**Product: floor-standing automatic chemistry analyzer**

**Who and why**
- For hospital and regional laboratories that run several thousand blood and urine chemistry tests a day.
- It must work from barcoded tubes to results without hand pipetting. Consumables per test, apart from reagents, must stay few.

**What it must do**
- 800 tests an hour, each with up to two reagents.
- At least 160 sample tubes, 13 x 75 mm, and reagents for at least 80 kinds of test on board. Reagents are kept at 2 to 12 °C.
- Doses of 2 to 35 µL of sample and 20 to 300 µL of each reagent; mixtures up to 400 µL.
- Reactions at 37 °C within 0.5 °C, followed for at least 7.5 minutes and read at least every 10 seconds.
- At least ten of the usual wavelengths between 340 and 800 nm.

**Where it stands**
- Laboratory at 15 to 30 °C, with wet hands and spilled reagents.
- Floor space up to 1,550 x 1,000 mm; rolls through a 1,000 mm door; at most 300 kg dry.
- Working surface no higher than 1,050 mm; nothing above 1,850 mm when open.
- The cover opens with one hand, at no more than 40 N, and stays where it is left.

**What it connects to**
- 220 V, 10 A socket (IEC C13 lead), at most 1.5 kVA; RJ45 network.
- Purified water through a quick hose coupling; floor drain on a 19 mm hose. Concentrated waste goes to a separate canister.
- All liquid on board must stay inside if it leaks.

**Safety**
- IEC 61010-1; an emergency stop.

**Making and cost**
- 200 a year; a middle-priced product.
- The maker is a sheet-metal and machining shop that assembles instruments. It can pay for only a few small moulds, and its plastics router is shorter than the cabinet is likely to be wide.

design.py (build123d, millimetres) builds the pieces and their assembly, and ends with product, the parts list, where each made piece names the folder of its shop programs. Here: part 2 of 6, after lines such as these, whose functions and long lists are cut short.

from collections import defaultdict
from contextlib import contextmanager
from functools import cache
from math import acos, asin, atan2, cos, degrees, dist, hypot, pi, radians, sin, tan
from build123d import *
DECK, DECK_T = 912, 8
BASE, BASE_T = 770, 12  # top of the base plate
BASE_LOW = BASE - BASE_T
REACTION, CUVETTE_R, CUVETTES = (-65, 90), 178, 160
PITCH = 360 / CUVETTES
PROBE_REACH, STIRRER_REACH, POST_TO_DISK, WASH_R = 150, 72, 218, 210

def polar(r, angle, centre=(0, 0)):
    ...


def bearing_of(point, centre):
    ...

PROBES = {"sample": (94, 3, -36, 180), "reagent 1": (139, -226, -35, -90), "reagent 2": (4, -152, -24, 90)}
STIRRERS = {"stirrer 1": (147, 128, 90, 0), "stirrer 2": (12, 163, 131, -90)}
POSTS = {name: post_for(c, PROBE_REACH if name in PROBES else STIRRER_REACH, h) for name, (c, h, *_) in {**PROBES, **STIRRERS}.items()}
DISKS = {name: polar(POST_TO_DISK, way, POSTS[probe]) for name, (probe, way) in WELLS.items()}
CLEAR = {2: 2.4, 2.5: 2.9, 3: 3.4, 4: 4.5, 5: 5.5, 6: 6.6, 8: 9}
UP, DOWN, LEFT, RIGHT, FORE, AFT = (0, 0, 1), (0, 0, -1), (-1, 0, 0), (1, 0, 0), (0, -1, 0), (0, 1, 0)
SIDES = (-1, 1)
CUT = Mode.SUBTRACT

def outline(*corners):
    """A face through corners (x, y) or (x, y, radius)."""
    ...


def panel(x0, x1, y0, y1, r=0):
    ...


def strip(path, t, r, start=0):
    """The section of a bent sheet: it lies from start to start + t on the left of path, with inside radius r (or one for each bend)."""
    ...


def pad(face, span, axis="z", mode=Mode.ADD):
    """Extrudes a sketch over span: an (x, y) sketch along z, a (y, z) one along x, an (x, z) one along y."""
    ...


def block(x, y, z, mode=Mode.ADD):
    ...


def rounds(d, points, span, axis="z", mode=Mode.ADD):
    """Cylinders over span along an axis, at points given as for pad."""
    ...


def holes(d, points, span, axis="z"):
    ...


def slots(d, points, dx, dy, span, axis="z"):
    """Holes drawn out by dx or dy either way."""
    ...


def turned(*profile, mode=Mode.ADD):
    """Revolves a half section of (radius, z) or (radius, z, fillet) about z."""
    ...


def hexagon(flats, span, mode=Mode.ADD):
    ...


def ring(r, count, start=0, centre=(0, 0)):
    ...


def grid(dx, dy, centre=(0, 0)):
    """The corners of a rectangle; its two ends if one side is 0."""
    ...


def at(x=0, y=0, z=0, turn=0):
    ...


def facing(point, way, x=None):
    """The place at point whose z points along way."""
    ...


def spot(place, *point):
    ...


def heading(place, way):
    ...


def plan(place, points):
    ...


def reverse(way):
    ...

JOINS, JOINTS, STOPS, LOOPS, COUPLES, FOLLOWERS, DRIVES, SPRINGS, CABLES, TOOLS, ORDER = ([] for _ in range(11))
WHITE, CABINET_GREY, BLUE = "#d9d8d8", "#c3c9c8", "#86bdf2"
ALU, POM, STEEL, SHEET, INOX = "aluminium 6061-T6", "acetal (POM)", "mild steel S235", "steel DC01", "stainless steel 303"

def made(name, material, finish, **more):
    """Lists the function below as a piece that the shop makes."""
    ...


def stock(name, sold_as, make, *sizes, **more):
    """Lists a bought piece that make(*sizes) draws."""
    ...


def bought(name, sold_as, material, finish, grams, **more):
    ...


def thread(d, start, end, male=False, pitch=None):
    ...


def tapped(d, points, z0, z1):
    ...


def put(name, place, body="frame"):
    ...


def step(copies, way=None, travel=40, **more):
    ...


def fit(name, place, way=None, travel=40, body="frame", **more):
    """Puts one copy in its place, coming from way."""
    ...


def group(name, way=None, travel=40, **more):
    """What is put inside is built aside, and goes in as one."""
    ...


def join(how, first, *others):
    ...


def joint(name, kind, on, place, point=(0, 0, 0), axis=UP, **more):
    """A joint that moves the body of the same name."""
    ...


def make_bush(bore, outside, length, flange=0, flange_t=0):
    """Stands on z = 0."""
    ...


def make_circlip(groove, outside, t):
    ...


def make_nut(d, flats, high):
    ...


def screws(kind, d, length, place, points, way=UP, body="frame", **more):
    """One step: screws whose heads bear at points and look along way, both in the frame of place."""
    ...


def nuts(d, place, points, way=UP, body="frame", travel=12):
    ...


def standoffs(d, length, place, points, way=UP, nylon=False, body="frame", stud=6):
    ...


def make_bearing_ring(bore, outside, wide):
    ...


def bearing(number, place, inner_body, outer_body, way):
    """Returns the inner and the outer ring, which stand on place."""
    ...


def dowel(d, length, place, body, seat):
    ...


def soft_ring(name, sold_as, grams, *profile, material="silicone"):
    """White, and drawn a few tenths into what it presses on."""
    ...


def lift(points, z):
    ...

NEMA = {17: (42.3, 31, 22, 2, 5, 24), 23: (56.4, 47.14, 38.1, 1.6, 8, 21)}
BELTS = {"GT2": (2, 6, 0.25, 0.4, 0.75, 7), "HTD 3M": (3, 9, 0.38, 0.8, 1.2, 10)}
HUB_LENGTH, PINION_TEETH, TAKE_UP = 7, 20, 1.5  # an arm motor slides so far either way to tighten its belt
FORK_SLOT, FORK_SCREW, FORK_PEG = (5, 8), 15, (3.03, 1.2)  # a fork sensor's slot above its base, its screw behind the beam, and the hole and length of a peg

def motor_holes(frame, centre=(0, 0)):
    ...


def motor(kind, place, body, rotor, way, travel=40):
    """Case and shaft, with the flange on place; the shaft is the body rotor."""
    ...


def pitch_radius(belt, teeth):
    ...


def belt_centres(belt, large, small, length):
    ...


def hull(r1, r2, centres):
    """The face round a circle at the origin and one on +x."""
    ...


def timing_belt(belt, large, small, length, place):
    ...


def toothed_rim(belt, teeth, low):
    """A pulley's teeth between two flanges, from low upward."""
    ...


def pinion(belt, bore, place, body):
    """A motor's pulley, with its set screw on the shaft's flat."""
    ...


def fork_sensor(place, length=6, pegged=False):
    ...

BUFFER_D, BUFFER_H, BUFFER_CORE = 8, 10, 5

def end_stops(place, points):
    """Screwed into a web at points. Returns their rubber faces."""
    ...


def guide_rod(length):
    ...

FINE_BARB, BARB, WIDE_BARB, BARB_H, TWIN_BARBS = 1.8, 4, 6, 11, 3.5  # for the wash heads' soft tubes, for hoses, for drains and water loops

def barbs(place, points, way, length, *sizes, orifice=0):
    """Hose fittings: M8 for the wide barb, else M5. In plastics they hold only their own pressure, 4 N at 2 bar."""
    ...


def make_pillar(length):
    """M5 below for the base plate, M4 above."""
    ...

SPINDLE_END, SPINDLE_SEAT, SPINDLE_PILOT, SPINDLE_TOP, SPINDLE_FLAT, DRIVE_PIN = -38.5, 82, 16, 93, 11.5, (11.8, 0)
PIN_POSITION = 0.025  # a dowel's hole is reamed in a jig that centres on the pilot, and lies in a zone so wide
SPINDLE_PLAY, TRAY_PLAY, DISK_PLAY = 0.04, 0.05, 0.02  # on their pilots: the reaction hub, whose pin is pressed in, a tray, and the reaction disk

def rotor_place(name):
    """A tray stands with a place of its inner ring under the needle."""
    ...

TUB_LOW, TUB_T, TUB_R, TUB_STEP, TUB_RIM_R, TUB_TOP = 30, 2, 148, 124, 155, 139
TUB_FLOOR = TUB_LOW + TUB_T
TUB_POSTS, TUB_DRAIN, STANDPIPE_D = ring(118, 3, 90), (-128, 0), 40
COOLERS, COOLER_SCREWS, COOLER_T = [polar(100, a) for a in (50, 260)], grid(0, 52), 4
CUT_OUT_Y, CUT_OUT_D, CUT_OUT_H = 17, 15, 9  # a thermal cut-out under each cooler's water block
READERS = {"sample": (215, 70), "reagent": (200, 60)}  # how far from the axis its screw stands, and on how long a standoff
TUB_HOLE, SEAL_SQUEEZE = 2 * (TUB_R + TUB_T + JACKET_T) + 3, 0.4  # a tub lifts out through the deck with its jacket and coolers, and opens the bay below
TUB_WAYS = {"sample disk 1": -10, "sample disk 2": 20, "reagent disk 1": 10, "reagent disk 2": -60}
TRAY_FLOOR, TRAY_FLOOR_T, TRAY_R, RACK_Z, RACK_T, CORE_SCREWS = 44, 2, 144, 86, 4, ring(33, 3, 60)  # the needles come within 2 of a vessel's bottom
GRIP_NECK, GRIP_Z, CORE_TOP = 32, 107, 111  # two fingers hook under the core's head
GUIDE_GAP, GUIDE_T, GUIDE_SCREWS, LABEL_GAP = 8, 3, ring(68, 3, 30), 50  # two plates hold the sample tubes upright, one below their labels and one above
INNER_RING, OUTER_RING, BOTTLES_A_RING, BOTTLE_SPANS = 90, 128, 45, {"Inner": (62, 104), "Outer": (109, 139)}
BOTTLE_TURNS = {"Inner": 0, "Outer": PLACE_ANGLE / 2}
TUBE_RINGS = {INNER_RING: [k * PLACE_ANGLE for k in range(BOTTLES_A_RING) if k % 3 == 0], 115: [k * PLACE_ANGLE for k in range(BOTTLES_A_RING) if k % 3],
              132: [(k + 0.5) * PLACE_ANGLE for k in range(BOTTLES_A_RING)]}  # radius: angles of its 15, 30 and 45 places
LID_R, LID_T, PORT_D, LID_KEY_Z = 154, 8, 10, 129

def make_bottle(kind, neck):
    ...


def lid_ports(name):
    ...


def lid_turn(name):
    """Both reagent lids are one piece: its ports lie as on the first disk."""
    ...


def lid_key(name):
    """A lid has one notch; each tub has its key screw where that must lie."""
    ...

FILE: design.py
def lid(name):
    with BuildPart() as cover:
        rounds(2 * LID_R, [(0, 0)], (0, LID_T))
        for x in (-38, 12):  # finger pockets either side of a grip
            pad(panel(x, x + 26, -35, 35, 10), (2, LID_T), mode=CUT)
        holes(PORT_D, lid_ports(name), (0, LID_T))
        holes(9, [(LID_R + 1.5, 0)], (0, LID_T))
    return cover.part


@made("Reagent lid", "ABS", WHITE + " plastic")
def make_reagent_lid():
    return lid("reagent disk 1")


@made("Sample lid", "ABS", WHITE + " plastic")
def make_sample_lid():
    return lid("sample disk 2")


@made("Lid liner", "foam", "black rubber")
def make_lid_liner():
    with BuildPart() as liner:
        rounds(2 * TUB_R - 2, [(0, 0)], (-8, 0))
        holes(PORT_D + 2, lid_ports("reagent disk 1"), (-8, 0))
        holes(40, [(0, 0)], (-8, 0))  # room for the tray's knob
    return liner.part


def tub_place(name):
    return at(*DISKS[name], BASE, TUB_WAYS[name])


def reader_sizes(name):
    return READERS[name.split()[0]]


def outward(y):
    """The side of a cooler that lies away from the spindle."""
    return 1 if y > 0 else -1


def fit_reader(name):
    place, (r, high) = tub_place(name), reader_sizes(name)
    standoffs(4, TUB_LOW, place, lift(TUB_POSTS, 0), nylon=True, stud=8)
    standoffs(4, high, place, [(r, 0, 0)])
    fit("Barcode reader", place * Pos(r, 0, high), UP, 20)
    screws("Cap", 4, 10, place, [(r, 0, high + 4)])


def fit_tub(name):
    """Drain and screws in the tub's floor are bedded in silicone, and a seal joins its rim to the deck, so that condensate and spills leave by the drain alone."""
    place, cooled = tub_place(name), "reagent" in name
    with group(f"{name} tub", UP, 150):
        tub = fit("Tub", place)
        join("glue", tub, fit("Standpipe", place, UP, 10))
        fit("Tub drain", place * Pos(*TUB_DRAIN, TUB_FLOOR), UP, 25)
        fit(stock("Thin nut M8", "ISO4035 M8", make_nut, 8, 13, 4), place * Pos(*TUB_DRAIN, TUB_LOW - 4), DOWN, 18)
        key = place * Rot(0, 0, lid_key(name))
        screws("Cap", 3, 5, key, [(TUB_RIM_R - 0.03, 0, LID_KEY_Z)], LEFT)  # its head keys the lid
        nuts(3, key, [(TUB_RIM_R + TUB_T, 0, LID_KEY_Z)], RIGHT)
        if cooled:
            spacer = stock("Nylon sleeve 3x4", f"spacer sleeve 3.2 x 7 x {COOLER_T}, nylon", make_bush, 3.2, 7, COOLER_T, material="PA6", finish="white plastic", grams=0.15)
            for x, y in COOLERS:
                step([put(spacer, place * Pos(x + u, y + v, TUB_LOW - COOLER_T)) for u, v in COOLER_SCREWS], DOWN, 10)
                fit("Cooler", place * Pos(x, y, TUB_LOW), DOWN, 10)
                screws("Button", 3, 12, place * Pos(x, y, 0), lift(COOLER_SCREWS, TUB_FLOOR))
                fit("Cooler cut-out", place * facing((x, y + outward(y) * CUT_OUT_Y, TUB_LOW - 16), DOWN), DOWN, 8)
            join("glue", tub, fit("Reader window", place, heading(place, RIGHT), 10), fit("Tub jacket", place * Pos(0, 0, TUB_LOW), DOWN, 100), fit("Tub mat", place * Pos(0, 0, TUB_LOW - 10), DOWN, 30))
            join("glue", tub, fit("Rim tape", key * Pos(0, 0, TUB_STEP - TUB_T), UP, 20))
    screws("Button", 4, 10, place, lift(TUB_POSTS, TUB_FLOOR))
    inner, outer, low = TUB_RIM_R + TUB_T - SEAL_SQUEEZE, TUB_HOLE / 2 + SEAL_SQUEEZE, DECK_LOW - BASE
    seal = soft_ring("Tub seal", f"silicone lip profile 7 x 6.5, joined to a ring of {TUB_HOLE}", 50,
                     (inner, low), (outer, low), (outer, TUB_TOP + 1.5), (TUB_RIM_R, TUB_TOP + 0.8), (TUB_RIM_R, TUB_TOP), (inner, TUB_TOP))
    join("press", tub, fit(seal, place, UP, 12))


def tub_cutouts(name):
    place, span, (r, _) = Pos(0, 0, -BASE) * tub_place(name), (-BASE_T, 0), reader_sizes(name)
    holes(4, plan(place, TUB_POSTS + [(r, 0)]), span)
    holes(12, plan(place, [TUB_DRAIN, (r + 22, 0)]), span)


def fit_tray(name):
    rotor, reagent = rotor_place(name), "reagent" in name
    with group(f"{name} tray", UP, 115):
        fit("Tray core", rotor, body=name)
        floor = fit("Tray floor", rotor * Pos(0, 0, TRAY_FLOOR - TRAY_FLOOR_T), DOWN, 10, name)
        screws("Button", 3, 8, rotor, lift(CORE_SCREWS, TRAY_FLOOR - TRAY_FLOOR_T), DOWN, name)
        if reagent:
            fit("Reagent rack", rotor * Pos(0, 0, RACK_Z), UP, 30, name)
            screws("Button", 3, 12, rotor, lift(CORE_SCREWS, RACK_Z + RACK_T), UP, name)
        else:
            guide_top = TRAY_FLOOR + GUIDE_GAP + GUIDE_T
            standoffs(3, GUIDE_GAP, rotor, lift(GUIDE_SCREWS, TRAY_FLOOR), body=name)
            nuts(3, rotor, lift(GUIDE_SCREWS, TRAY_FLOOR - TRAY_FLOOR_T), DOWN, name)
            fit("Tube guide", rotor * Pos(0, 0, guide_top - GUIDE_T), UP, 70, name)
            standoffs(3, LABEL_GAP, rotor, lift(GUIDE_SCREWS, guide_top), body=name, stud=8)
            fit("Sample rack", rotor * Pos(0, 0, guide_top + LABEL_GAP), UP, 30, name)
            screws("Button", 3, 8, rotor, lift(GUIDE_SCREWS, guide_top + LABEL_GAP + GUIDE_T), UP, name)
    fit("Tray knob", rotor * Pos(0, 0, CORE_TOP), UP, 35, name)
    if reagent:
        kinds = [stock(f"{kind} bottle", f"reagent bottle, wedge, {kind.lower()} ring, 20 mL", make_bottle, kind, neck, material="HDPE", finish="white plastic", grams=5, prop=True) for kind, neck in zip(BOTTLE_SPANS, (INNER_RING, OUTER_RING))]
        load = [put(kind, rotor * at(z=TRAY_FLOOR, turn=turn + a), name) for kind, turn in zip(kinds, BOTTLE_TURNS.values()) for a in range(0, 360, 72)]
    else:
        load = [put("Sample tube", rotor * Pos(*polar(r, a), TRAY_FLOOR), name) for r, angles in TUBE_RINGS.items() for a in angles[: 4 if name == "sample disk 1" else 1]]
    join("rests", floor, *step(load, UP, 80))
    TOOLS.append({"on": floor, "at": spot(rotor, 0, 0, RACK_Z), "payload_kg": 4 if reagent else 1.5})


def fit_lid(name, tub):
    place = at(*DISKS[name], BASE + TUB_STEP, lid_turn(name))
    if "reagent" in name:
        with group(f"{name} lid", UP, 30):
            cover = fit("Reagent lid", place)
            join("glue", cover, fit("Lid liner", place, DOWN, 10))
    else:
        cover = fit("Sample lid", place, UP, 30)
    join("rests", cover, tub)


# ================================================================ reaction disk
DISK_Z, DISK_T, DISK_R, DISK_PILOT, DISK_PIN, CAP_SEAT = 134, 4, 173.5, 30, (34, 0), 144
SEGMENTS, SEGMENT_T, SEGMENT_SCREW_R, SEGMENT_SCREW_AT = 8, 2, 164, 13.5
CELL, CELL_WIDE, CELL_DEEP, CELL_DRAFT = 5.7, 4.5, 31.5, 0.75  # 5 mm light path at the beam
CELL_WINDOW, CELL_SIDE, CELL_FLOOR = 1, 0.8, 1.2
CELL_CORNER, CELL_BLEND, CELL_ROOT = 0.85, 0.4, 0.3  # radii inside, at the mouth and round the floor, one wall more outside; and under the flange
BATH_LOW, BATH_TOP, BATH_FLOOR, BATH_RADII = 96, 132, 103, (160, 168, 188, 196)
BATH_LUGS, BATH_LUG_T = ring(148, 3, 60), 8
BATH_PORTS = [polar(CUVETTE_R, a) for a in (75, 200, 290, 150, 240)]  # water in, water out, drain, thermistor, fresh water
# A baffle lies over the inlet and over the outlet. The pump's 1.5 L/min pass its holes at 0.17 m/s: no jet rises, and 8 of the 18 mm of water above it keep air out.
BAFFLE_H, BAFFLE_ROOF, BAFFLE_RIM, BAFFLE_HALF, BAFFLE_HOLE = 3, 1, 1.8, 18, 2
BAFFLE_HOLES = [polar(CUVETTE_R + u, side * (4 + 1.75 * k)) for u in (-5, 0, 5) for side in SIDES for k in range(8)]
OVERFLOW_Z, OVERFLOW_HOSE = 124, (0, -236)  # sets the water's level, 10 above the beam; it passes 0.18 L/min
TOP_UP_ORIFICE, LEVEL_SENSOR_Z, LEVEL_SENSOR_LEAD = 0.4, 120, (-226, 0)  # 0.1 L/min at 2 bar
BEAM_Z, OPTICS = 114, at(*REACTION, BASE, 124 * PITCH)  # the light runs along +x of OPTICS
# The spectrograph is drawn about the grating's pole, with its normal along +x. The light falls in at +35 degrees, the white reflection leaves at -35
# into a blind horn, and the first order lies between them, from -13.5 to +13.1 degrees: 45 mm on the array, 10 nm to each element.
GRATING_X, GRATING_LINES, GRATING_R, INCIDENCE, SLIT_ARM, ARRAY_ARM, SLIT_D = 330.5, 1000, 118, 35, 130, 95, 1
WAVELENGTHS = (340, 380, 405, 450, 480, 505, 546, 570, 600, 660, 700, 800)  # each has its slot in a mask on the array
SPECTRUM = OPTICS * at(GRATING_X, turn=180 - INCIDENCE)
GRATING_SCREW, GRATING_PINS = (-5.5, 0), grid(0, 24, (-5.5, 0))
PHOTOMETER_TOP, PHOTOMETER_WALL, PHOTOMETER_FEET, PHOTOMETER_LID_SCREWS = 130, 5, [(22, 0), *grid(0, 76, (72, 0))], grid(0, 28, (-16.5, 0)) + grid(0, 90, (93, 0))
ARRAY_SIZE, ARRAY_ELEMENTS, ARRAY_PITCH = (65, 15.5, 3), 46, 1
SPECTRUM_SLOT, SPECTRUM_MASK_T = (0.8, 4.4), 0.3  # 8 nm wide
DETECTOR_X, DETECTOR_SIZE, DETECTOR_ROW = ARRAY_ARM + ARRAY_SIZE[2], (88, 84), 26  # the array's row lies so far above the board's middle
DETECTOR_SCREWS, DETECTOR_PLUGS, DETECTOR_LEAD = grid(78, 0, (0, DETECTOR_ROW)), {"main": (36, -36), "forks": (36, -27), "disks": (36, -18)}, (122, -36)
LAMP_X, LAMP_FEET, LAMP_SCREWS, LAMP_WATER = (108, 156), grid(0, 30, (146, 0)), grid(24, 0, (0, BEAM_Z)), (126, 102)
# A mask before the bath and the slit behind it cut the beam to 1.3 across a cuvette, whose windows are flat for 2.8: at 746 mm/s it is clear for 2 ms.
MASK_SLOT, MASK_T, MASK_SCREWS = (1.5, 4), 0.5, grid(20, 0, (0, BEAM_Z))


def segment_screws(k=0):
    middle = (k + 0.5) * 360 / SEGMENTS - PITCH / 2
    return [polar(SEGMENT_SCREW_R, middle + side * SEGMENT_SCREW_AT) for side in SIDES]


@made("Reaction hub", ALU, "aluminium")
def make_reaction_hub():
    """Stays pressed on the spindle's pin. The disk comes off it, and goes back on pilot and dowel within 0.1 at the cuvettes."""
    r, pilot = SPINDLE_PILOT / 2, (DISK_PILOT - DISK_PLAY) / 2
    with BuildPart() as hub:
        turned((r + 0.6, SPINDLE_SEAT), (17, SPINDLE_SEAT), (17, DISK_Z - 32), (39, DISK_Z - 10), (39, DISK_Z), (pilot, DISK_Z), (pilot, DISK_Z + 3), (14.5, DISK_Z + 3.5), (3.3, DISK_Z + 3.5),
               (3.3, SPINDLE_TOP + 1), (r, SPINDLE_TOP + 1), (r, SPINDLE_SEAT + 0.6))
        holes(3, [DRIVE_PIN], (SPINDLE_SEAT, SPINDLE_SEAT + 6))
        holes(4, [DISK_PIN], (DISK_Z - 8.5, DISK_Z))
    return hub.part


@made("Reaction disk", ALU, "#8e8d92 anodised aluminium")
def make_reaction_disk():
    with BuildPart() as disk:
        add(make_bush(DISK_PILOT, 2 * DISK_R, DISK_T))
        holes(4.02, [DISK_PIN], (0, DISK_T))
        holes(3, [p for k in range(SEGMENTS) for p in segment_screws(k)], (0, DISK_T))
    return disk.part


def dowel_tolerances():
    """Spindle, hub and disk each meet on a pilot and a dowel. Datum A is the face that seats, B the pilot or its bore."""
    def pilot(d, z, size):
        return {"at": [0, 0, z], "d": d, "size": size, "position": PIN_POSITION}

    def held(face, pilots, pins):
        d, z = pilots[0]["d"], pilots[0]["at"][2]
        return {"datums": [[0, d / 2 + 4, face], [0, d / 2, z]], "features": pilots + [{"at": list(pin), "size": "H7", "position": PIN_POSITION} for pin in pins]}

    low = SPINDLE_SEAT + 3
    return {
        "Spindle": held(SPINDLE_SEAT, [pilot(SPINDLE_PILOT - SPINDLE_PLAY, low, "h7")], [(*DRIVE_PIN, SPINDLE_SEAT - 3)]),
        "Reaction hub": held(SPINDLE_SEAT, [pilot(SPINDLE_PILOT, low, "H7"), pilot(DISK_PILOT - DISK_PLAY, DISK_Z + 2, "h7")], [(*DRIVE_PIN, low), (*DISK_PIN, DISK_Z - 3)]),
        "Reaction disk": held(0, [pilot(DISK_PILOT, DISK_T / 2, "H8")], [(*DISK_PIN, DISK_T / 2)]),
    }


@made("Disk cap", ALU, "aluminium")
def make_disk_cap():
    low = DISK_Z + DISK_T
    with BuildPart() as cap:
        turned((3.3, low), (29, low), (29, low + 8, 4), (22, low + 13, 6), (5.5, low + 13), (5.5, CAP_SEAT), (3.3, CAP_SEAT))
    return cap.part


def sector(r0, r1, a0, a1):
    near, far = ([polar(r, a) for a in (a0, (a0 + a1) / 2, a1)] for r in (r0, r1))
    return Face(Wire([Edge.make_line(near[0], far[0]), Edge.make_three_point_arc(*far), Edge.make_line(far[2], near[2]), Edge.make_three_point_arc(*near[::-1])]))


@made("Cuvette segment", "PS", "clear")
def make_cuvette_segment():
    """Twenty cuvettes hang from one flange, whose underside is z = 0."""
    count = CUVETTES // SEGMENTS
    with BuildPart() as segment:
        pad(sector(SEGMENT_SCREW_R - 6, CUVETTE_R + CELL / 2 + CELL_WINDOW + 1, 0.03 - PITCH / 2, (count - 0.5) * PITCH - 0.03), (0, SEGMENT_T))
        for top, deep, window, side, mode in ((0, CELL_DEEP + CELL_FLOOR - SEGMENT_T, CELL_WINDOW, CELL_SIDE, Mode.ADD), (SEGMENT_T, CELL_DEEP, 0, 0, CUT)):
            with BuildSketch(Plane.XY.offset(top)):
                with PolarLocations(CUVETTE_R, count, 0, count * PITCH):
                    RectangleRounded(CELL + 2 * window, CELL_WIDE + 2 * side, CELL_CORNER + side)
            extrude(amount=-deep, taper=CELL_DRAFT, mode=mode)
            fillet(segment.edges().filter_by_position(Axis.Z, top - deep - 0.01, top - deep + 0.01), CELL_BLEND + side)
        underside = segment.faces().filter_by(Plane.XY).filter_by_position(Axis.Z, -0.01, 0.01)[0]
        fillet([edge for root in underside.inner_wires() for edge in root.edges()], CELL_ROOT)
        holes(3.1, segment_screws(), (0, SEGMENT_T))
    return segment.part


@bought("Segment screw", "knurled thumb screw M3 x 6, head 12", "stainless steel 303", "blackened steel", 4, threads=[thread(3, (0, 0, 0), (0, 0, -6), True)])
def make_segment_screw():
    with BuildPart() as screw:
        turned((0, -6), (1.5, -6), (1.5, 0), (3.5, 0), (3.5, 1.5), (6, 1.5), (6, 5, 0.6), (0, 5))
    return screw.part


@made("Bath", "PVC", "#3a3a40 plastic")
def make_bath():
    """The ring of warm water that the cuvettes hang in; the beam crosses it along +x."""
    inside, near, far, outside = BATH_RADII
    with BuildPart() as bath:
        turned((inside, BATH_LOW), (outside, BATH_LOW), (outside, BATH_TOP), (inside, BATH_TOP))
        with BuildSketch(Plane.XY.offset(BATH_LOW)) as room:
            Circle(inside)
            for lug in BATH_LUGS:
                add(Rot(0, 0, bearing_of(lug, (0, 0))) * outline((164, -60), (164, 60), (138, 14, 20), (138, -14, 20)), mode=CUT)
            fillet([v for v in room.vertices() if abs(hypot(v.X, v.Y) - inside) < 0.01 and abs(v.Y) > 1], 12)
        rounds(2 * inside, [(0, 0)], (BATH_LOW, BATH_LOW + BATH_LUG_T))
        extrude(room.sketch, amount=BATH_LUG_T, mode=CUT)
        turned((near, BATH_FLOOR), (far, BATH_FLOOR), (far, BATH_TOP), (near, BATH_TOP), mode=CUT)
        holes(CLEAR[4], BATH_LUGS, (BATH_LOW, BATH_TOP))
        holes(8, BATH_PORTS[:3], (BATH_LOW, BATH_FLOOR))
        holes(5, BATH_PORTS[3:], (BATH_LOW, BATH_FLOOR))
        holes(8, [(0, LEVEL_SENSOR_Z)], (-outside - 1, 1 - far), "x")
        holes(8, [(0, OVERFLOW_Z)], (-outside - 1, 1 - far), "y")
        holes(8, [(0, BEAM_Z)], (inside - 2, outside + 1), "x")
    return bath.part


@made("Bath baffle", "PVC", "#3a3a40 plastic")
def make_bath_baffle():
    """Cemented to the channel's floor with its hollow over a port; the cuvettes pass 1.3 above it."""
    near, far, rim = BATH_RADII[1] + 0.2, BATH_RADII[2] - 0.2, degrees(BAFFLE_RIM / CUVETTE_R)
    with BuildPart() as baffle:
        pad(sector(near, far, -BAFFLE_HALF, BAFFLE_HALF), (0, BAFFLE_H))
        with BuildSketch() as hollow:
            add(sector(near + BAFFLE_RIM, far - BAFFLE_RIM, rim - BAFFLE_HALF, BAFFLE_HALF - rim))
            fillet(hollow.vertices(), 3)
        extrude(amount=BAFFLE_H - BAFFLE_ROOF, mode=CUT)
        holes(BAFFLE_HOLE, BAFFLE_HOLES, (0, BAFFLE_H))
    return baffle.part


@made("Bath pillar", ALU, "aluminium")
def make_bath_pillar():
    return make_pillar(BATH_LOW)


@bought("Thermistor", "screw-in NTC thermistor 10 k, M5", "stainless steel 316", "stainless steel", 3, threads=[thread(5, (0, 0, 0), (0, 0, -6), True)])
def make_thermistor():
    with BuildPart() as probe:
        turned((0, -9), (1.5, -9), (1.5, -6), (2.5, -6), (2.5, 0), (2, 0), (2, 11), (0, 11))
        hexagon(8, (0, 4))
    return probe.part


@bought("Bath level sensor", "screw-in optical level sensor 5 V, M8", "PC", "black plastic", 4, threads=[thread(8, (0, 0, 0), (0, 0, -7), True)])
def make_bath_level_sensor():
    with BuildPart() as sensor:
        turned((0, -10), (3, -7), (4, -7), (4, 0), (3.5, 0), (3.5, 14), (0, 14))
        hexagon(11, (0, 4))
    return sensor.part


@made("Lamp house", ALU, "black anodised aluminium")
def make_lamp_house():
    with BuildPart() as house:
        pad(panel(*LAMP_X, -20, 20, 2), (BATH_LOW, PHOTOMETER_TOP))
        holes(12, [(0, BEAM_Z)], LAMP_X, "x")
        holes(3, LAMP_SCREWS, (LAMP_X[0], LAMP_X[0] + 10), "x")
        holes(2, MASK_SCREWS, (LAMP_X[1] - 6, LAMP_X[1]), "x")
        holes(CLEAR[4], LAMP_FEET, (BATH_LOW, PHOTOMETER_TOP))
        holes(4.2, [LAMP_WATER], (-20, 20), "y")  # cooling water
        for side in SIDES:
            holes(8, [LAMP_WATER], (side * 20, side * 8), "y")
    return house.part


@made("Beam mask", "stainless steel 304", "blackened steel")
def make_beam_mask():
    (wide, high), span = MASK_SLOT, (0, MASK_T)
    with BuildPart() as mask:
        pad(panel(-14, 14, BEAM_Z - 8, BEAM_Z + 8, 2), span, "x")
        block(span, (-wide / 2, wide / 2), (BEAM_Z - high / 2, BEAM_Z + high / 2), CUT)
        holes(2.2, MASK_SCREWS, span, "x")
    return mask.part


@bought("Lamp", "halogen lamp 12 V 20 W, prefocused on its flange", "glass", "clear", 9)
def make_lamp():
    with BuildPart() as lamp:
        pad(panel(-16, 16, -8, 8, 4), (0, 1.5))
        turned((0, -24), (4.5, -24, 4), (4.5, -5), (5.95, -5), (5.95, 12), (0, 12))
        holes(CLEAR[3], grid(24, 0), (0, 1.5))
    return lamp.part


def spectrum_y(nm):
    """Where a wavelength falls on the array."""
    return ARRAY_ARM * tan(asin(nm * GRATING_LINES / 1e6 - sin(radians(INCIDENCE))))


ARRAY_Y = round((spectrum_y(WAVELENGTHS[0]) + spectrum_y(WAVELENGTHS[-1])) / 2, 1)


def fan_outline(heel, reach, half, front, tip_r, root_r):
    """A fan with a horn at either side: one holds the slit, the other swallows the white reflection."""
    tips = [(*polar(side * half, INCIDENCE - 90, polar(reach, INCIDENCE)), tip_r) for side in SIDES]
    corners = [(*heel, 7), *tips, (front, front * tan(radians(INCIDENCE)) - half / cos(radians(INCIDENCE)), root_r)]
    return outline(*corners, *[(x, -y, r) for x, y, r in corners[::-1]])


def photometer_outline(front):
    return fan_outline((-20, 26), SLIT_ARM + PHOTOMETER_WALL / 2, 8 + PHOTOMETER_WALL, front, 3, 9)


@made("Photometer housing", ALU, "black anodised aluminium")
def make_photometer_housing():
    """Light enters at the slit; the concave grating, on two dowels, throws its spectrum on the array in the window opposite."""
    floor, inner, half = BATH_LOW + PHOTOMETER_WALL, DETECTOR_X - 10, ARRAY_SIZE[0] / 2 + 1.5
    with BuildPart() as housing:
        pad(photometer_outline(DETECTOR_X), (BATH_LOW, PHOTOMETER_TOP))
        pad(fan_outline((-13, 20), SLIT_ARM - PHOTOMETER_WALL / 2, 8, inner, 7, 0), (floor, PHOTOMETER_TOP), mode=CUT)
        block((inner - 1, DETECTOR_X), (-half, half), (floor, PHOTOMETER_TOP), CUT)
        holes(CLEAR[4], PHOTOMETER_FEET, (BATH_LOW, floor))
        holes(CLEAR[3], [GRATING_SCREW], (BATH_LOW, floor))
        holes(2, GRATING_PINS, (BATH_LOW, floor))
        holes(3, PHOTOMETER_LID_SCREWS, (PHOTOMETER_TOP - 10, PHOTOMETER_TOP))
        holes(3, [(y, BEAM_Z) for y, _ in DETECTOR_SCREWS], (DETECTOR_X - 8, DETECTOR_X), "x")
        with Locations(Rot(0, 0, INCIDENCE)):
            holes(SLIT_D, [(0, BEAM_Z)], (SLIT_ARM - PHOTOMETER_WALL, SLIT_ARM + PHOTOMETER_WALL), "x")
    return housing.part


@made("Photometer lid", "aluminium 5052-H32", "black anodised aluminium")
def make_photometer_lid():
    with BuildPart() as cover:
        pad(photometer_outline(DETECTOR_X + 2), (0, 1.5))
        holes(CLEAR[3], PHOTOMETER_LID_SCREWS, (0, 2))
    return cover.part


@bought("Grating", f"flat-field concave holographic grating 340 to 800 nm, {GRATING_LINES} lines/mm, arms {SLIT_ARM} and {ARRAY_ARM}, 22 x 22, on its dowelled mount", "glass", "chrome", 15, threads=tapped(3, [GRATING_SCREW], 0, 7))
def make_grating():
    with BuildPart() as grating:
        block((-8, 1.5), (-11, 11), (0, 24))
        block((-10, -1), (-16, 16), (0, 8))
        with Locations((GRATING_R, 0, BEAM_Z - BATH_LOW - PHOTOMETER_WALL)):
            Sphere(GRATING_R, mode=CUT, rotation=(0, 0, 90))
        holes(3, [GRATING_SCREW], (0, 7))
        holes(2.02, GRATING_PINS, (0, 5))
    return grating.part


@bought("Photodiode array", f"UV-enhanced silicon photodiode array 190 to 1000 nm, {ARRAY_ELEMENTS} elements at {ARRAY_PITCH} mm, ceramic DIP 48 with quartz window and order-sorting filter", "glass", "dark grey plastic", 8)
def make_photodiode_array():
    # Its pins are left out
    long, wide, high = ARRAY_SIZE
    with BuildPart() as array:
        block((-long / 2, long / 2), (-wide / 2, wide / 2), (0, high))
        block((-ARRAY_ELEMENTS * ARRAY_PITCH / 2, ARRAY_ELEMENTS * ARRAY_PITCH / 2), (-2.2, 2.2), (high - 0.3, high), CUT)
    return array.part


@made("Spectrum mask", "stainless steel 304", "blackened steel")
def make_spectrum_mask():
    """Cemented on the array. Its slots, not the elements' pitch, set the wavelengths, each within 1 nm; the board is slid on its screws to a holmium filter's bands."""
    (long, wide, _), (slot, high) = ARRAY_SIZE, SPECTRUM_SLOT
    with BuildPart() as mask:
        with BuildSketch():
            Rectangle(long, wide)
            with Locations(*[(ARRAY_Y - spectrum_y(nm), 0) for nm in WAVELENGTHS]):
                Rectangle(slot, high, mode=CUT)
        extrude(amount=SPECTRUM_MASK_T)
    return mask.part


def circuit_board(size, mounts, more=()):
    with BuildPart() as board:
        pad(panel(-size[0] / 2, size[0] / 2, -size[1] / 2, size[1] / 2), (0, BOARD_T))
        holes(3.2, mounts, (0, BOARD_T))
        for d, point in more:
            holes(d, [point], (0, BOARD_T))
    return board.part


BOARD_T = 1.6


@made("Detector board", "FR4", "#1f6b3a plastic")
def make_detector_board():
    return circuit_board(DETECTOR_SIZE, DETECTOR_SCREWS)


DETECTOR = SPECTRUM * facing((DETECTOR_X + BOARD_T, 0, BEAM_Z - DETECTOR_ROW), LEFT, FORE)

def fit_reaction_unit():
    name, rotor, floor = "reaction disk", rotor_place("reaction disk"), BATH_LOW + PHOTOMETER_WALL
    step([put("Bath pillar", OPTICS * Pos(*p)) for p in BATH_LUGS + LAMP_FEET] + [put("Bath pillar", SPECTRUM * Pos(*p)) for p in PHOTOMETER_FEET], UP, 12)
    with group("bath", UP, 60):
        bath = fit("Bath", OPTICS)
        glass = stock("Bath window", "quartz window 8 x 6", make_bush, 0, 7.9, 6, material="glass", finish="clear", grams=0.7)
        for x, way in ((BATH_RADII[1] - 6.5, LEFT), (BATH_RADII[2] + 0.5, RIGHT)):
            join("glue", bath, fit(glass, OPTICS * facing((x, 0, BEAM_Z), RIGHT), heading(OPTICS, way), 12))
        barbs(OPTICS, lift(BATH_PORTS[:3], BATH_LOW), DOWN, 6, WIDE_BARB)
        join("glue", bath, *step([put("Bath baffle", OPTICS * at(z=BATH_FLOOR, turn=bearing_of(port, (0, 0)))) for port in BATH_PORTS[:2]], UP, 35))
        barbs(OPTICS, lift(BATH_PORTS[4:], BATH_LOW), DOWN, 7, BARB, orifice=TOP_UP_ORIFICE)
        fit("Bath level sensor", OPTICS * facing((-BATH_RADII[3], 0, LEVEL_SENSOR_Z), LEFT), heading(OPTICS, LEFT), 14)
        barbs(OPTICS, [(0, -BATH_RADII[3], OVERFLOW_Z)], FORE, 8, WIDE_BARB)
        fit("Thermistor", OPTICS * facing((*BATH_PORTS[3], BATH_LOW), DOWN), DOWN, 12)
    screws("Cap", 4, 16, OPTICS, lift(BATH_LUGS, BATH_LOW + BATH_LUG_T))
    with group("lamp", UP, 60):
        house, foot = fit("Lamp house", OPTICS), OPTICS * facing((LAMP_X[0], 0, BEAM_Z), LEFT)
        join("glue", house, fit(stock("Condenser lens", "quartz lens 12 x 4, f 15", make_bush, 0, 11.9, 4, material="glass", finish="clear", grams=1), OPTICS * facing((LAMP_X[1] - 6, 0, BEAM_Z), RIGHT), heading(OPTICS, RIGHT), 12))
        fit("Beam mask", OPTICS * Pos(LAMP_X[1], 0, 0), heading(OPTICS, RIGHT), 10)
        screws("Cap", 2, 4, OPTICS, [(LAMP_X[1] + MASK_T, *p) for p in MASK_SCREWS], RIGHT)
        fit("Lamp", foot, heading(OPTICS, LEFT), 30)
        screws("Cap", 3, 8, foot, lift(grid(24, 0), 1.5))
        for side in SIDES:
            barbs(OPTICS, [(LAMP_WATER[0], side * 20, LAMP_WATER[1])], (0, side, 0), 8, WIDE_BARB)
    screws("Button", 4, 40, OPTICS, lift(LAMP_FEET, PHOTOMETER_TOP))
    with group("photometer", UP, 60):
        housing = fit("Photometer housing", SPECTRUM)
        for pin in GRATING_PINS:
            dowel(2, 8, SPECTRUM * Pos(*pin, floor - 4.5), "frame", housing)
        fit("Grating", SPECTRUM * Pos(0, 0, floor), UP, 35)
        screws("Cap", 3, 10, SPECTRUM, [(*GRATING_SCREW, BATH_LOW)], DOWN)
        with group("detector", heading(SPECTRUM, RIGHT), 30):
            board, row = fit("Detector board", DETECTOR), DETECTOR * Pos(-ARRAY_Y, DETECTOR_ROW, BOARD_T)
            array = fit("Photodiode array", row, heading(DETECTOR, UP), 10)
            join("solder", board, array)
            join("glue", array, fit("Spectrum mask", row * Pos(0, 0, ARRAY_SIZE[2]), heading(DETECTOR, UP), 10))
        screws("Button", 3, 6, DETECTOR, lift(DETECTOR_SCREWS, 0), DOWN)
    screws("Button", 4, 12, SPECTRUM, lift(PHOTOMETER_FEET, floor))
    fit("Photometer lid", SPECTRUM * Pos(0, 0, PHOTOMETER_TOP), UP, 20)
    screws("Button", 3, 6, SPECTRUM, lift(PHOTOMETER_LID_SCREWS, PHOTOMETER_TOP + 1.5))
    hub = fit("Reaction hub", rotor, UP, 20, name)
    join("press", hub, "Dowel 3x10-1")
    dowel(4, 10, rotor * Pos(*DISK_PIN, DISK_Z - 6.5), name, hub)
    disk = fit("Reaction disk", rotor * Pos(0, 0, DISK_Z), UP, 20, name)
    fit("Disk cap", rotor, UP, 20, name)
    screws("Cap", 6, 65, rotor, [(0, 0, CAP_SEAT)], UP, name)
    for k in range(SEGMENTS):
        fit("Cuvette segment", rotor * at(z=DISK_Z + DISK_T, turn=k * 360 / SEGMENTS), UP, 40, name)
    step([put("Segment screw", rotor * Pos(*p, DISK_Z + DISK_T + SEGMENT_T), name) for k in range(SEGMENTS) for p in segment_screws(k)], UP, 10)
    TOOLS.append({"on": disk, "at": spot(rotor, CUVETTE_R, 0, DISK_Z), "payload_kg": 0.08})


# ================================================================ arm drive: lift and swing of a probe or stirrer
# Its origin lies on the post's axis, against the underside of the base plate; the motors lie toward +x.
BRACKET_T = 3
ARM_WEB, ARM_FOOT = 30, -210  # inner faces of the frame's web and foot
ARM_MOUNTS = [(x, y) for x in (-44, 96) for y in (-17, 17)]
ARM_WINDOW_R = 38
SPLINE_D, SPLINE_BORE, SPLINE_NUT, SPLINE_NUT_L = 13, 6, 24, 36
SWING_TEETH, SWING_BELT, SWING_PLANE = 80, 240, 13.5
SWING_MOTOR = belt_centres("GT2", SWING_TEETH, PINION_TEETH, SWING_BELT)
PINION_SEAT = SWING_PLANE + BRACKET_T - HUB_LENGTH - 4.5  # from a motor's face to its pulley
SWING_HOUSING_SCREWS, SWING_DISC_SCREWS, SWING_DISC_Z = ring(19, 3, 60), ring(20, 2, 90), 18
SWING_SENSOR = Rot(0, 0, 180) * Pos(33, 0, BASE_T)
SLEEVE_TOP, SLEEVE_KEY_Z, SWING_SET_Z, SWING_SET_R = 44, 30, 5.5, 13.5
LIFT_X, LIFT_PLANE, LIFT_BELT, IDLER_Z = 34, ARM_WEB - SWING_PLANE, 364, -16
LIFT_MOTOR_Z = IDLER_Z - belt_centres("GT2", PINION_TEETH, PINION_TEETH, LIFT_BELT)
LIFT_SEAT, SWING_SEAT = facing((LIFT_X, ARM_WEB + BRACKET_T, LIFT_MOTOR_Z), FORE, UP), at(SWING_MOTOR, 0, -BRACKET_T, 90)
LIFT_ROD = (33, -8)
CARRIAGE_TOP, CARRIAGE_T, CARRIAGE_SEAT, KEEPER = -45, 16, 18.99, polar(13, -35)
CARRIAGE_LOW = CARRIAGE_TOP - CARRIAGE_T
CLAMP_X = LIFT_X - pitch_radius("GT2", PINION_TEETH) - BELTS["GT2"][3]  # the belt's back lies on the carriage here
CLAMP_SCREWS, CLAMP_T = grid(13, 0, (LIFT_PLANE, -CARRIAGE_T / 2)), 2
PROBE_STROKE, STIRRER_STROKE, LIFT_RISE = 105, 42, 18  # down and up from the height at which the arms swing
BUFFER_X = 14
FLAG_LAP = 2  # the lift's fork is dark from so far under the swinging height to so far past the upper stop; light always means too low
LIFT_SENSOR = facing((-2, ARM_WEB, CARRIAGE_TOP - FLAG_LAP), FORE, LEFT)
PROBE_HEAD, STIRRER_HEAD, HUB_DROP, BEAM_T = 1035, 965, 7, 3  # undersides of the heads; the hubs hang lower


def buffer_heights(stroke):
    return CARRIAGE_TOP + LIFT_RISE + BUFFER_D / 2, CARRIAGE_LOW - stroke - BUFFER_D / 2


@made("Arm frame", SHEET, "zinc steel")
def make_arm_frame():
    t, back = BRACKET_T, ARM_WEB + BRACKET_T
    with BuildPart() as frame:
        pad(strip([(-22, ARM_FOOT - t), (back, ARM_FOOT - t), (back, 0), (-30, 0)], t, t), (-26, 62), "x")
        pad(panel(-50, 104, -30, back - 2 * t, 4), (-t, 0))
        for x in (-28, 64):  # bend reliefs
            pad(panel(x - 2, x + 2, back - 2 * t - 4, back + 5, 2), (-t, 0), mode=CUT)
        pad(panel(-40, 16, -40, 16, 5), (ARM_FOOT - t, ARM_FOOT), mode=CUT)  # tube and wires hang through here
        holes(28, [(0, 0)], (-t, 0))
        slots(NEMA[17][2] + 0.3, [(SWING_MOTOR, 0)], TAKE_UP, 0, (-t, 0))
        slots(CLEAR[3], motor_holes(17, (SWING_MOTOR, 0)), TAKE_UP, 0, (-t, 0))
        holes(CLEAR[3], SWING_HOUSING_SCREWS, (-t, 0))
        holes(3, ARM_MOUNTS, (-t, 0))
        holes(CLEAR[4], [LIFT_ROD], (ARM_FOOT - t, 0))
        web = (ARM_WEB, back)
        slots(NEMA[17][2] + 0.3, [(LIFT_X, LIFT_MOTOR_Z)], 0, TAKE_UP, web, "y")
        slots(CLEAR[3], motor_holes(17, (LIFT_X, LIFT_MOTOR_Z)), 0, TAKE_UP, web, "y")
        holes(4, [(LIFT_X, IDLER_Z)], web, "y")
        holes(3, [(BUFFER_X, z) for z in {*buffer_heights(PROBE_STROKE), *buffer_heights(STIRRER_STROKE)}] + [spot(LIFT_SENSOR, FORK_SCREW, 0, 0)[::2]], web, "y")
    return frame.part


@made("Swing housing", ALU, "aluminium")
def make_swing_housing():
    """Seats two bearings 6804, H7; the frame above clamps their outer rings."""
    with BuildPart() as housing:
        turned((14, -17), (22, -17), (22.5, -16.5), (22.5, -0.5), (22, 0), (16.4, 0), (16, -0.4), (16, -14), (14, -14))
        holes(3, SWING_HOUSING_SCREWS, (-17, 0))
    return housing.part


@made("Spline sleeve", ALU, "aluminium")
def make_spline_sleeve():
    """Holds the spline nut above, and runs in the bearings below."""
    seat, low, bore, journal = -BRACKET_T, -BRACKET_T - 14, SPLINE_NUT / 2 + 0.01, 10.005
    with BuildPart() as sleeve:
        turned((7, low - 3.5), (9.6, low - 3.5), (journal, low - 3.1), (journal, low - 1.3), (9.5, low - 1.3), (9.5, low), (journal, low), (journal, seat), (11.8, seat), (11.8, 0.5), (16, 0.5), (16, 2), (14.99, 2),
               (14.99, SLEEVE_TOP - 0.5), (14.5, SLEEVE_TOP), (bore + 0.4, SLEEVE_TOP), (bore, SLEEVE_TOP - 0.4), (bore, SLEEVE_TOP - SPLINE_NUT_L), (7, SLEEVE_TOP - SPLINE_NUT_L))
        holes(4, [(0, SLEEVE_KEY_Z)], (0, 16), "x")
        for name in POSTS:  # the pulley's set screw enters one of these, so that its code disc shows home over that arm's well
            with Locations(Rot(0, 0, {**PROBES, **STIRRERS}[name][3] - WELL_HEADINGS[name])):
                holes(3.1, [(0, SWING_SET_Z)], (SWING_SET_R, 16), "x")
    return sleeve.part


SPLINE = "stainless ball spline 13, hollow shaft with two grooves, nut 24 x 36 with end seals"


@made("Spline cover", "rubber NBR", "black rubber")
def make_spline_cover():
    """Turns with the sleeve; its tongues wipe the shaft's grooves, and its brim keeps what they carry down from nut, pulley and code disc."""
    with BuildPart() as brim:
        add(make_bush(SPLINE_D + 0.1, 72, 2))
        for side in SIDES:
            block((-1.5, 1.5), (side * 5.75, side * 7), (0, 2))
    return brim.part


@bought("Spline nut", SPLINE, "stainless steel 420", "ground steel", 75)
def make_spline_nut():
    with BuildPart() as nut:
        add(make_bearing_ring(SPLINE_D + 0.06, SPLINE_NUT, SPLINE_NUT_L))
        for side in SIDES:  # the rows of balls
            block((-1.57, 1.57), (side * 5.75, side * 7), (3, SPLINE_NUT_L - 3))
        block((11, 13), (-2.1, 2.1), (14, 30), CUT)  # keyway
    return nut.part


def make_spline_shaft(length):
    """Stands on its shoulder; the journal below ends in M10 x 0.75."""
    with BuildPart() as shaft:
        turned((SPLINE_BORE / 2, -17), (4.5, -17), (5, -16.5), (5, 0), (SPLINE_D / 2, 0), (SPLINE_D / 2, length - 0.5), (SPLINE_D / 2 - 0.5, length), (SPLINE_BORE / 2, length))
        for side in SIDES:
            block((-1.6, 1.6), (side * 5.7, side * 7), (0, length), CUT)
    return shaft.part


@bought("Swing pulley", f"timing pulley GT2, {SWING_TEETH} teeth, bore 30", ALU, "aluminium", 42, threads=[thread(3, (15, 0, SWING_SET_Z), (20, 0, SWING_SET_Z))] + tapped(3, SWING_DISC_SCREWS, SWING_DISC_Z, 11))
def make_swing_pulley():
    with BuildPart() as pulley:
        rounds(40, [(0, 0)], (2, 2 + HUB_LENGTH))
        toothed_rim("GT2", SWING_TEETH, 2 + HUB_LENGTH)
        holes(30, [(0, 0)], (0, 20))
        holes(3, [(0, SWING_SET_Z)], (0, 21), "x")
        holes(3, SWING_DISC_SCREWS, (11, SWING_DISC_Z))
    return pulley.part


@made("Swing code disc", "stainless steel 304", "stainless steel")
def make_swing_code_disc():
    """Its edge at -x is home, over the wash well; light or dark tells the controller which way home lies."""
    with BuildPart() as disc:
        add(make_bush(30.3, 72, 0.5))
        holes(CLEAR[3], SWING_DISC_SCREWS, (0, 1))
        pad(sector(29, 38, 180, 330), (0, 1), mode=CUT)
    return disc.part


@bought("Lift idler", "idler pulley GT2, 20 teeth, with hub and two ball bearings, bore 5", ALU, "aluminium", 7)
def make_lift_idler():
    with BuildPart() as idler:
        rounds(9, [(0, 0)], (0.1, SWING_PLANE - 4.5))
        toothed_rim("GT2", PINION_TEETH, SWING_PLANE - 4.5)
        holes(5.04, [(0, 0)], (0, 20))
    return idler.part


@bought("Idler screw", "shoulder screw 5 x 18, M4", "stainless steel 304", "stainless steel", 5, threads=[thread(4, (0, 0, 0), (0, 0, -7), True)])
def make_idler_screw():
    with BuildPart() as screw:
        turned((0, -7), (2, -7), (2, 0), (2.5, 0), (2.5, 18.1), (4.5, 18.1), (4.5, 22), (0, 22))
        hexagon(3, (19.5, 22), CUT)
    return screw.part


def sensor_fin(web):
    """The corners of the blade that enters a fork sensor on the web."""
    y = web - sum(FORK_SLOT) / 2
    return (8, web - 3, 1), (4, y + 0.9, 3), (-5, y + 0.9), (-5, y - 0.9), (3, y - 0.9, 2.6)


@made("Lift carriage", ALU, "aluminium")
def make_lift_carriage():
    """The shaft's foot turns in two bearings 6800, which go in from above; a washer laps over them."""
    span = (-CARRIAGE_T, 0)
    with BuildPart() as carriage:
        pad(outline((-13, -17, 13), (42, -17, 8), (42, 1, 8), (CLAMP_X, 1, 4.5), (CLAMP_X, ARM_WEB - 3, 1), *sensor_fin(ARM_WEB), (3, 13, 4.5), (-13, 13, 11)), span)
        (tip, back), (_, front) = sensor_fin(ARM_WEB)[2:4]
        block((tip, tip + 6), (front, back), (-LIFT_RISE - 2 * FLAG_LAP, -CARRIAGE_T))
        holes(CARRIAGE_SEAT, [(0, 0)], (-10, 0))
        holes(17, [(0, 0)], span)
        holes(10, [LIFT_ROD], span)
        holes(3, [KEEPER], (-9, 0))
        holes(3, CLAMP_SCREWS, (CLAMP_X - 9, CLAMP_X), "x")
    return carriage.part


@made("Belt clamp", SHEET, "zinc steel")
def make_belt_clamp():
    with BuildPart() as clamp:
        pad(panel(LIFT_PLANE - 10.5, LIFT_PLANE + 10.5, 2 - CARRIAGE_T, -2, 2), (0, CLAMP_T), "x")
        holes(CLEAR[3], CLAMP_SCREWS, (0, CLAMP_T), "x")
    return clamp.part


BALANCE_WIRE, BALANCE_OUTER, BALANCE_COILS, BALANCE_FREE, BALANCE_FITTED = 0.8, 13, 42, 235, CARRIAGE_LOW - 1 - ARM_FOOT


@made("Balance spring", "stainless steel 304", "stainless steel")
def make_balance_spring():
    """Bears the weight of shaft and head, so that the needle doesn't fall without current: 4.1 to 9 N, 270 to 595 MPa."""
    return make_bush(BALANCE_OUTER - 2 * BALANCE_WIRE, BALANCE_OUTER, BALANCE_FITTED)


def arm_place(name):
    return at(*POSTS[name], BASE_LOW, {**PROBES, **STIRRERS}[name][3])


def fit_arm_drive(name, swing_range):
    place, probe = arm_place(name), name in PROBES
    stroke, head = (PROBE_STROKE, PROBE_HEAD) if probe else (STIRRER_STROKE, STIRRER_HEAD)
    swing, arm, carriage = f"{name} swing", f"{name} arm", f"{name} lift"
    drawn = {**PROBES, **STIRRERS}[name][2]
    turned_place = at(*POSTS[name], BASE_LOW, drawn)  # the shaft's grooves lie square to the arm
    web, t = heading(place, FORE), BRACKET_T
    joint(swing, "hinge", "frame", place, range=swing_range)
    joint(carriage, "slide", "frame", place, (*LIFT_ROD, CARRIAGE_TOP), range=[-stroke, LIFT_RISE])
    joint(arm, "slide", swing, place, range=[-stroke, LIFT_RISE])
    LOOPS.append({"between": [carriage, arm], "at": spot(place, 0, 0, CARRIAGE_TOP - 5), "axis": UP})
    with group(f"{name} drive", DOWN, 320):
        fit("Arm frame", place)
        with group(f"{name} bearings", DOWN, 20):
            fit("Swing housing", place * Pos(0, 0, -t))
            rings = [bearing(6804, place * Pos(0, 0, z - t), swing, "frame", UP) for z in (-14, -7)]
        screws("Button", 3, 12, place, lift(SWING_HOUSING_SCREWS, 0))
        # the lift's motor and idler on the web
        low = place * LIFT_SEAT
        with group(f"{name} lift motor unit", reverse(web), 30):
            lift_motor = motor("Arm motor", low, "frame", f"{name} lift motor", None)
            lift_pulley = pinion("GT2", 5, low * Pos(0, 0, PINION_SEAT), f"{name} lift motor")
        screws("Button", 3, 6, low, lift(motor_holes(17), t))
        high = place * facing((LIFT_X, ARM_WEB, IDLER_Z), FORE)
        idler = fit("Lift idler", high, web, 10, joint(f"{name} idler", "hinge", "frame", high))
        fit("Idler screw", high, web, 28)
        nuts(4, high, [(0, 0, -t)], DOWN)
        buffers = end_stops(place, [(BUFFER_X, ARM_WEB, z) for z in buffer_heights(stroke)])
        # carriage, rod and spring go in together
        top, grip = place * Pos(0, 0, CARRIAGE_TOP), CLAMP_X + sum(BELTS["GT2"][2:4])
        with group(f"{name} carriage", path=[heading(place, (-1, 0, 0)), heading(place, (0, -70, 0))]):
            slider = fit("Lift carriage", top, body=carriage)
            feet = [bearing(6800, top * Pos(0, 0, z), arm, carriage, UP) for z in (-10, -5)]
            fit(stock("Keeper washer", "large washer 3.2 x 9 x 0.8", make_bush, 3.2, 9, 0.8, material="stainless steel 304", finish="stainless steel", grams=0.35), top * Pos(*KEEPER), UP, 5, carriage)
            screws("Button", 3, 6, top, [(*KEEPER, 0.8)], UP, carriage)
            bush = fit(stock("Carriage bush", "flanged bush, polymer, 8 x 10 x 15", make_bush, 8.04, 10, 15, 15, 1, material=POM, finish="#d8c86a plastic", grams=1), top * Pos(*LIFT_ROD, -CARRIAGE_T), DOWN, 18, carriage)
            clamp = fit("Belt clamp", top * Pos(grip, 0, 0), heading(place, RIGHT), 20, carriage)
            fit(guide_rod(-ARM_FOOT - t), place * Pos(*LIFT_ROD, ARM_FOOT), DOWN, 200)
            spring = fit("Balance spring", place * Pos(*LIFT_ROD, ARM_FOOT), DOWN, 160)
        join("press", slider, bush, *(outer for _, outer in feet))
        screws("Button", 4, 10, place, [(*LIFT_ROD, 0)])
        screws("Button", 4, 10, place, [(*LIFT_ROD, ARM_FOOT - t)], DOWN)
        lift_belt = timing_belt("GT2", PINION_TEETH, PINION_TEETH, LIFT_BELT, place * facing((LIFT_X, LIFT_PLANE, IDLER_Z), FORE, DOWN))
        screws("Button", 3, 8, top, [(grip + CLAMP_T, *p) for p in CLAMP_SCREWS], RIGHT, carriage)
        fork_sensor(place * LIFT_SENSOR)
        # the swing
        with group(f"{name} sleeve", UP, 30):
            sleeve = fit("Spline sleeve", turned_place, body=swing)
            clocked = place * Rot(0, 0, drawn - WELL_HEADINGS[name])
            wheel = fit("Swing pulley", clocked, UP, 45, swing)
            screws("Set", 3, 6, clocked, [(SWING_SET_R + 6, 0, SWING_SET_Z)], RIGHT, swing)
            fit("Swing code disc", clocked * Pos(0, 0, SWING_DISC_Z), UP, 30, swing)
            screws("Button", 3, 6, clocked, lift(SWING_DISC_SCREWS, SWING_DISC_Z + 0.5), UP, swing)
            fit("Spline nut", turned_place * Pos(0, 0, SLEEVE_TOP - SPLINE_NUT_L), UP, 40, swing)
            screws("Set", 4, 4, turned_place, [(15, 0, SLEEVE_KEY_Z)], RIGHT, swing)
        join("press", sleeve, *(inner for inner, _ in rings))
        join("snap", sleeve, fit(stock("Circlip 20", "external circlip DIN 471, 20 x 1.2", make_circlip, 19, 23.5, 1.2, material="spring steel", finish="blackened steel", grams=1.3), turned_place * Pos(0, 0, -t - 15.25), DOWN, 8, swing))
        seat = place * SWING_SEAT
        with group(f"{name} swing motor unit", DOWN, 30):
            swing_motor = motor("Arm motor", seat, "frame", f"{name} swing motor", None)
            swing_pulley = pinion("GT2", 5, seat * Pos(0, 0, PINION_SEAT), f"{name} swing motor")
        screws("Button", 3, 6, seat, lift(motor_holes(17), t))
        swing_belt = timing_belt("GT2", SWING_TEETH, PINION_TEETH, SWING_BELT, place * Pos(0, 0, SWING_PLANE))
        length = head - BASE_LOW - CARRIAGE_TOP
        shaft = stock("Probe shaft" if probe else "Stirrer shaft", SPLINE, make_spline_shaft, length, material="stainless steel 420", finish="ground steel", grams=round(0.8 * length),
                      threads=[thread(10, (0, 0, -17), (0, 0, -10), True, 0.75)])
        fit(shaft, turned_place * Pos(0, 0, CARRIAGE_TOP), UP, 110, arm)
        fit("Shaft nut", turned_place * Pos(0, 0, CARRIAGE_TOP - 10), DOWN, 9, arm)
    screws("Cap", 3, 16, place, lift(ARM_MOUNTS, BASE_T))
    fork_sensor(place * SWING_SENSOR, 8)
    join("glue", sleeve, fit("Spline cover", turned_place * Pos(0, 0, SLEEVE_TOP), UP, head - BASE_LOW, swing))
    ratio, travel = SWING_TEETH / PINION_TEETH, PINION_TEETH * BELTS["GT2"][0]
    COUPLES.append({"follows": f"{name} swing motor", "drive": swing, "between": [swing_pulley, wheel], "belt": swing_belt})
    COUPLES.append({"follows": f"{name} lift motor", "drive": carriage, "between": [lift_pulley, clamp], "belt": lift_belt, "ratio": -360 / travel})
    COUPLES.append({"follows": f"{name} idler", "drive": f"{name} lift motor", "between": [idler, lift_pulley], "belt": lift_belt})
    DRIVES.append({"joint": swing, "by": swing_motor, "rated": 0.2 * ratio, "peak": 0.4 * ratio, "speed": 300 if probe else 200})
    DRIVES.append({"joint": carriage, "by": lift_motor, "rated": 26, "peak": 55, "speed": 400 if probe else 300})
    SPRINGS.append({"copy": spring, "from": ["frame", spot(place, *LIFT_ROD, ARM_FOOT)], "to": [carriage, spot(place, *LIFT_ROD, CARRIAGE_LOW - 1)]})
    STOPS.extend({"joint": carriage, "at": end, "between": [slider, buffer]} for end, buffer in zip((LIFT_RISE, -stroke), buffers))


@bought("Shaft nut", "collar nut M10 x 0.75, 14 across flats", "stainless steel 304", "stainless steel", 4, threads=[thread(10, (0, 0, 0), (0, 0, -7), pitch=0.75)])
def make_shaft_nut():
    with BuildPart() as nut:
        rounds(12.8, [(0, 0)], (-6.5, 0))
        hexagon(14, (-10, -6.5))
        holes(10, [(0, 0)], (-10, 0))
    return nut.part


def arm_cutouts(name):
    """What an arm drive needs of the base plate."""
    place = Pos(0, 0, -BASE_LOW) * arm_place(name)
    pad(place * hull(ARM_WINDOW_R, 28, SWING_MOTOR - 1), (-BASE_T, 0), mode=CUT)
    holes(CLEAR[3], plan(place, ARM_MOUNTS), (-BASE_T, 0))
    holes(3, plan(place * SWING_SENSOR, [(FORK_SCREW, 0)]), (-BASE_T, 0))


# ================================================================ probe and stirrer heads
# The origin lies on the post's axis, in the underside of the cover; the arm points along +x.
TIP_Z = DECK + 10  # needles and paddles at home
COVER_HALF, COVER_T, COVER_DRAFT, COVER_EDGE_R, COVER_TAIL = 13, 1.8, 1.5, 6, -15
# reach, length of the nose beyond it, the crown's line as (x, height), screw bosses
PROBE_COVER = (PROBE_REACH, 15, [(-20, 26), (0, 27), (25, 29), (55, 38), (95, 45), (130, 42), (170, 32)], (28, 58))
STIRRER_COVER = (STIRRER_REACH, 13, [(-20, 19), (0, 20), (15, 22), (35, 28), (58, 31), (75, 30), (90, 27)], (22, 50))
BEAM_HALF, HUB_SCREWS, BOSS_D, BOSS_PILOT = 10.5, grid(18.6, 0), 5.8, 2.3
LEVEL_SIZE, LEVEL_X, LEVEL_Z, LEVEL_SCREWS, LEVEL_PLUG = (88, 18), 113, BEAM_T + 14, [(-39, 0), (24, 0)], (-29, 0)  # the level board
NEEDLE_D, NEEDLE_WALL, NEEDLE_TOP, NEEDLE_HOLE, GUIDE_TOP = 1.5, 0.35, 27, 2.6, BEAM_T + 1
NEEDLE_BEND, NEEDLE_TAIL, UNION_L, UNION_GRIP = 6, 20, 20, 8  # the needle turns back under the cover's crown, and meets its tube in a straight ferrule union
# The spring holds the needle's contact down on the level board. A crash lifts it in the first tenth; the lift stops from 400 mm/s within half of the travel that is left.
COLLAR_SEAT, COLLAR_T, CONTACT_T, CRASH = 8, 3.5, 1, 5
FINE_TIP_D, FINE_TIP_BORE, FINE_TIP_OUT, FINE_TIP_IN = 0.7, 0.3, 10, 6  # the sample probe's
MIXER_SCREWS, COUPLING_Z, COUPLING_R, COUPLING_SCREWS = grid(9, 0, (STIRRER_REACH, 0)), (-12, -3), 3.75, (-9.7, -5.3)


def cover_body(sizes, depth, low=0):
    """All that lies more than depth under a cover's outer face."""
    reach, nose, crown, _ = sizes
    inset = [depth + z * tan(radians(COVER_DRAFT)) for z in (low, 60)]
    with BuildPart() as body:
        with BuildSketch(Plane.XZ):
            with BuildLine():
                line = Spline(*[(x, z - depth) for x, z in crown])
                Polyline(line @ 1, (crown[-1][0], low), (crown[0][0], low), line @ 0)
            make_face()
        extrude(amount=20, both=True)
        for axis, (a, b) in (("y", (COVER_TAIL, reach + nose)), ("x", (-COVER_HALF, COVER_HALF))):
            pad(outline((a + inset[0], low), (b - inset[0], low), (b - inset[1], 60), (a + inset[1], 60)), (-200, 200), axis, Mode.INTERSECT)
        fillet([e for e in body.edges() if e.center().Z > low + 1], COVER_EDGE_R - depth)
    return body.part


def cover_room(sizes):
    """The hollow, less the two bosses that the beam is screwed to."""
    with BuildPart() as room:
        add(cover_body(sizes, COVER_T, -1))
        for x in sizes[3]:
            with Locations((x, 0, 0)):
                add(make_cover_boss(), mode=CUT)
    return room.part


def make_cover_boss():
    with BuildPart() as boss:
        turned((BOSS_PILOT / 2, BEAM_T), (BOSS_D / 2 - 0.3, BEAM_T), (BOSS_D / 2 + 0.2, 55), (0, 55), (0, BEAM_T + 10), (BOSS_PILOT / 2 - 0.1, BEAM_T + 10))
    return boss.part


def cover(sizes):
    with BuildPart() as shell:
        add(cover_body(sizes, 0))
        add(cover_room(sizes), mode=CUT)
    return shell.part


@made("Probe cover", "ABS", BLUE + " plastic")
def make_probe_cover():
    return cover(PROBE_COVER)


@made("Stirrer cover", "ABS", BLUE + " plastic")
def make_stirrer_cover():
    return cover(STIRRER_COVER)


@made("Head hub", ALU, "aluminium")
def make_head_hub():
    """The shaft's end bears on the beam above it; the set screw's cone wedges between the edges of one of the shaft's grooves."""
    r = SPLINE_D / 2 + 0.02
    with BuildPart() as hub:
        turned((r + 0.4, -HUB_DROP), (11.6, -HUB_DROP), (12, 0.4 - HUB_DROP), (12, 0), (r, 0), (r, 0.4 - HUB_DROP))
        holes(2.5, HUB_SCREWS, (-HUB_DROP, 0))
        holes(4, [(0, -HUB_DROP / 2)], (-13, 0), "y")
    return hub.part


def beam(sizes):
    reach, nose, _, bosses = sizes
    pad(panel(COVER_TAIL + COVER_T + 0.3, reach + nose - COVER_T - 0.5, -BEAM_HALF, BEAM_HALF, 5), (0, BEAM_T))
    holes(SPLINE_BORE + 3, [(0, 0)], (0, BEAM_T))
    holes(CLEAR[2.5], HUB_SCREWS, (0, BEAM_T))
    holes(3.2, [(x, 0) for x in bosses], (0, BEAM_T))


@made("Probe beam", "aluminium 7075-T6", "aluminium")
def make_probe_beam():
    """The lift's full 55 N at the needle bends it with 290 MPa, 0.57 of yield."""
    with BuildPart() as plate:
        beam(PROBE_COVER)
        holes(3, [(LEVEL_X + x, y) for x, y in LEVEL_SCREWS], (0, BEAM_T))
        holes(7, [(PROBE_REACH, 0)], (0, BEAM_T))
    return plate.part


@made("Stirrer beam", "aluminium 7075-T6", "aluminium")
def make_stirrer_beam():
    with BuildPart() as plate:
        beam(STIRRER_COVER)
        holes(4.1, [(STIRRER_REACH, 0)], (0, BEAM_T))
        holes(CLEAR[2], MIXER_SCREWS, (0, BEAM_T))
    return plate.part
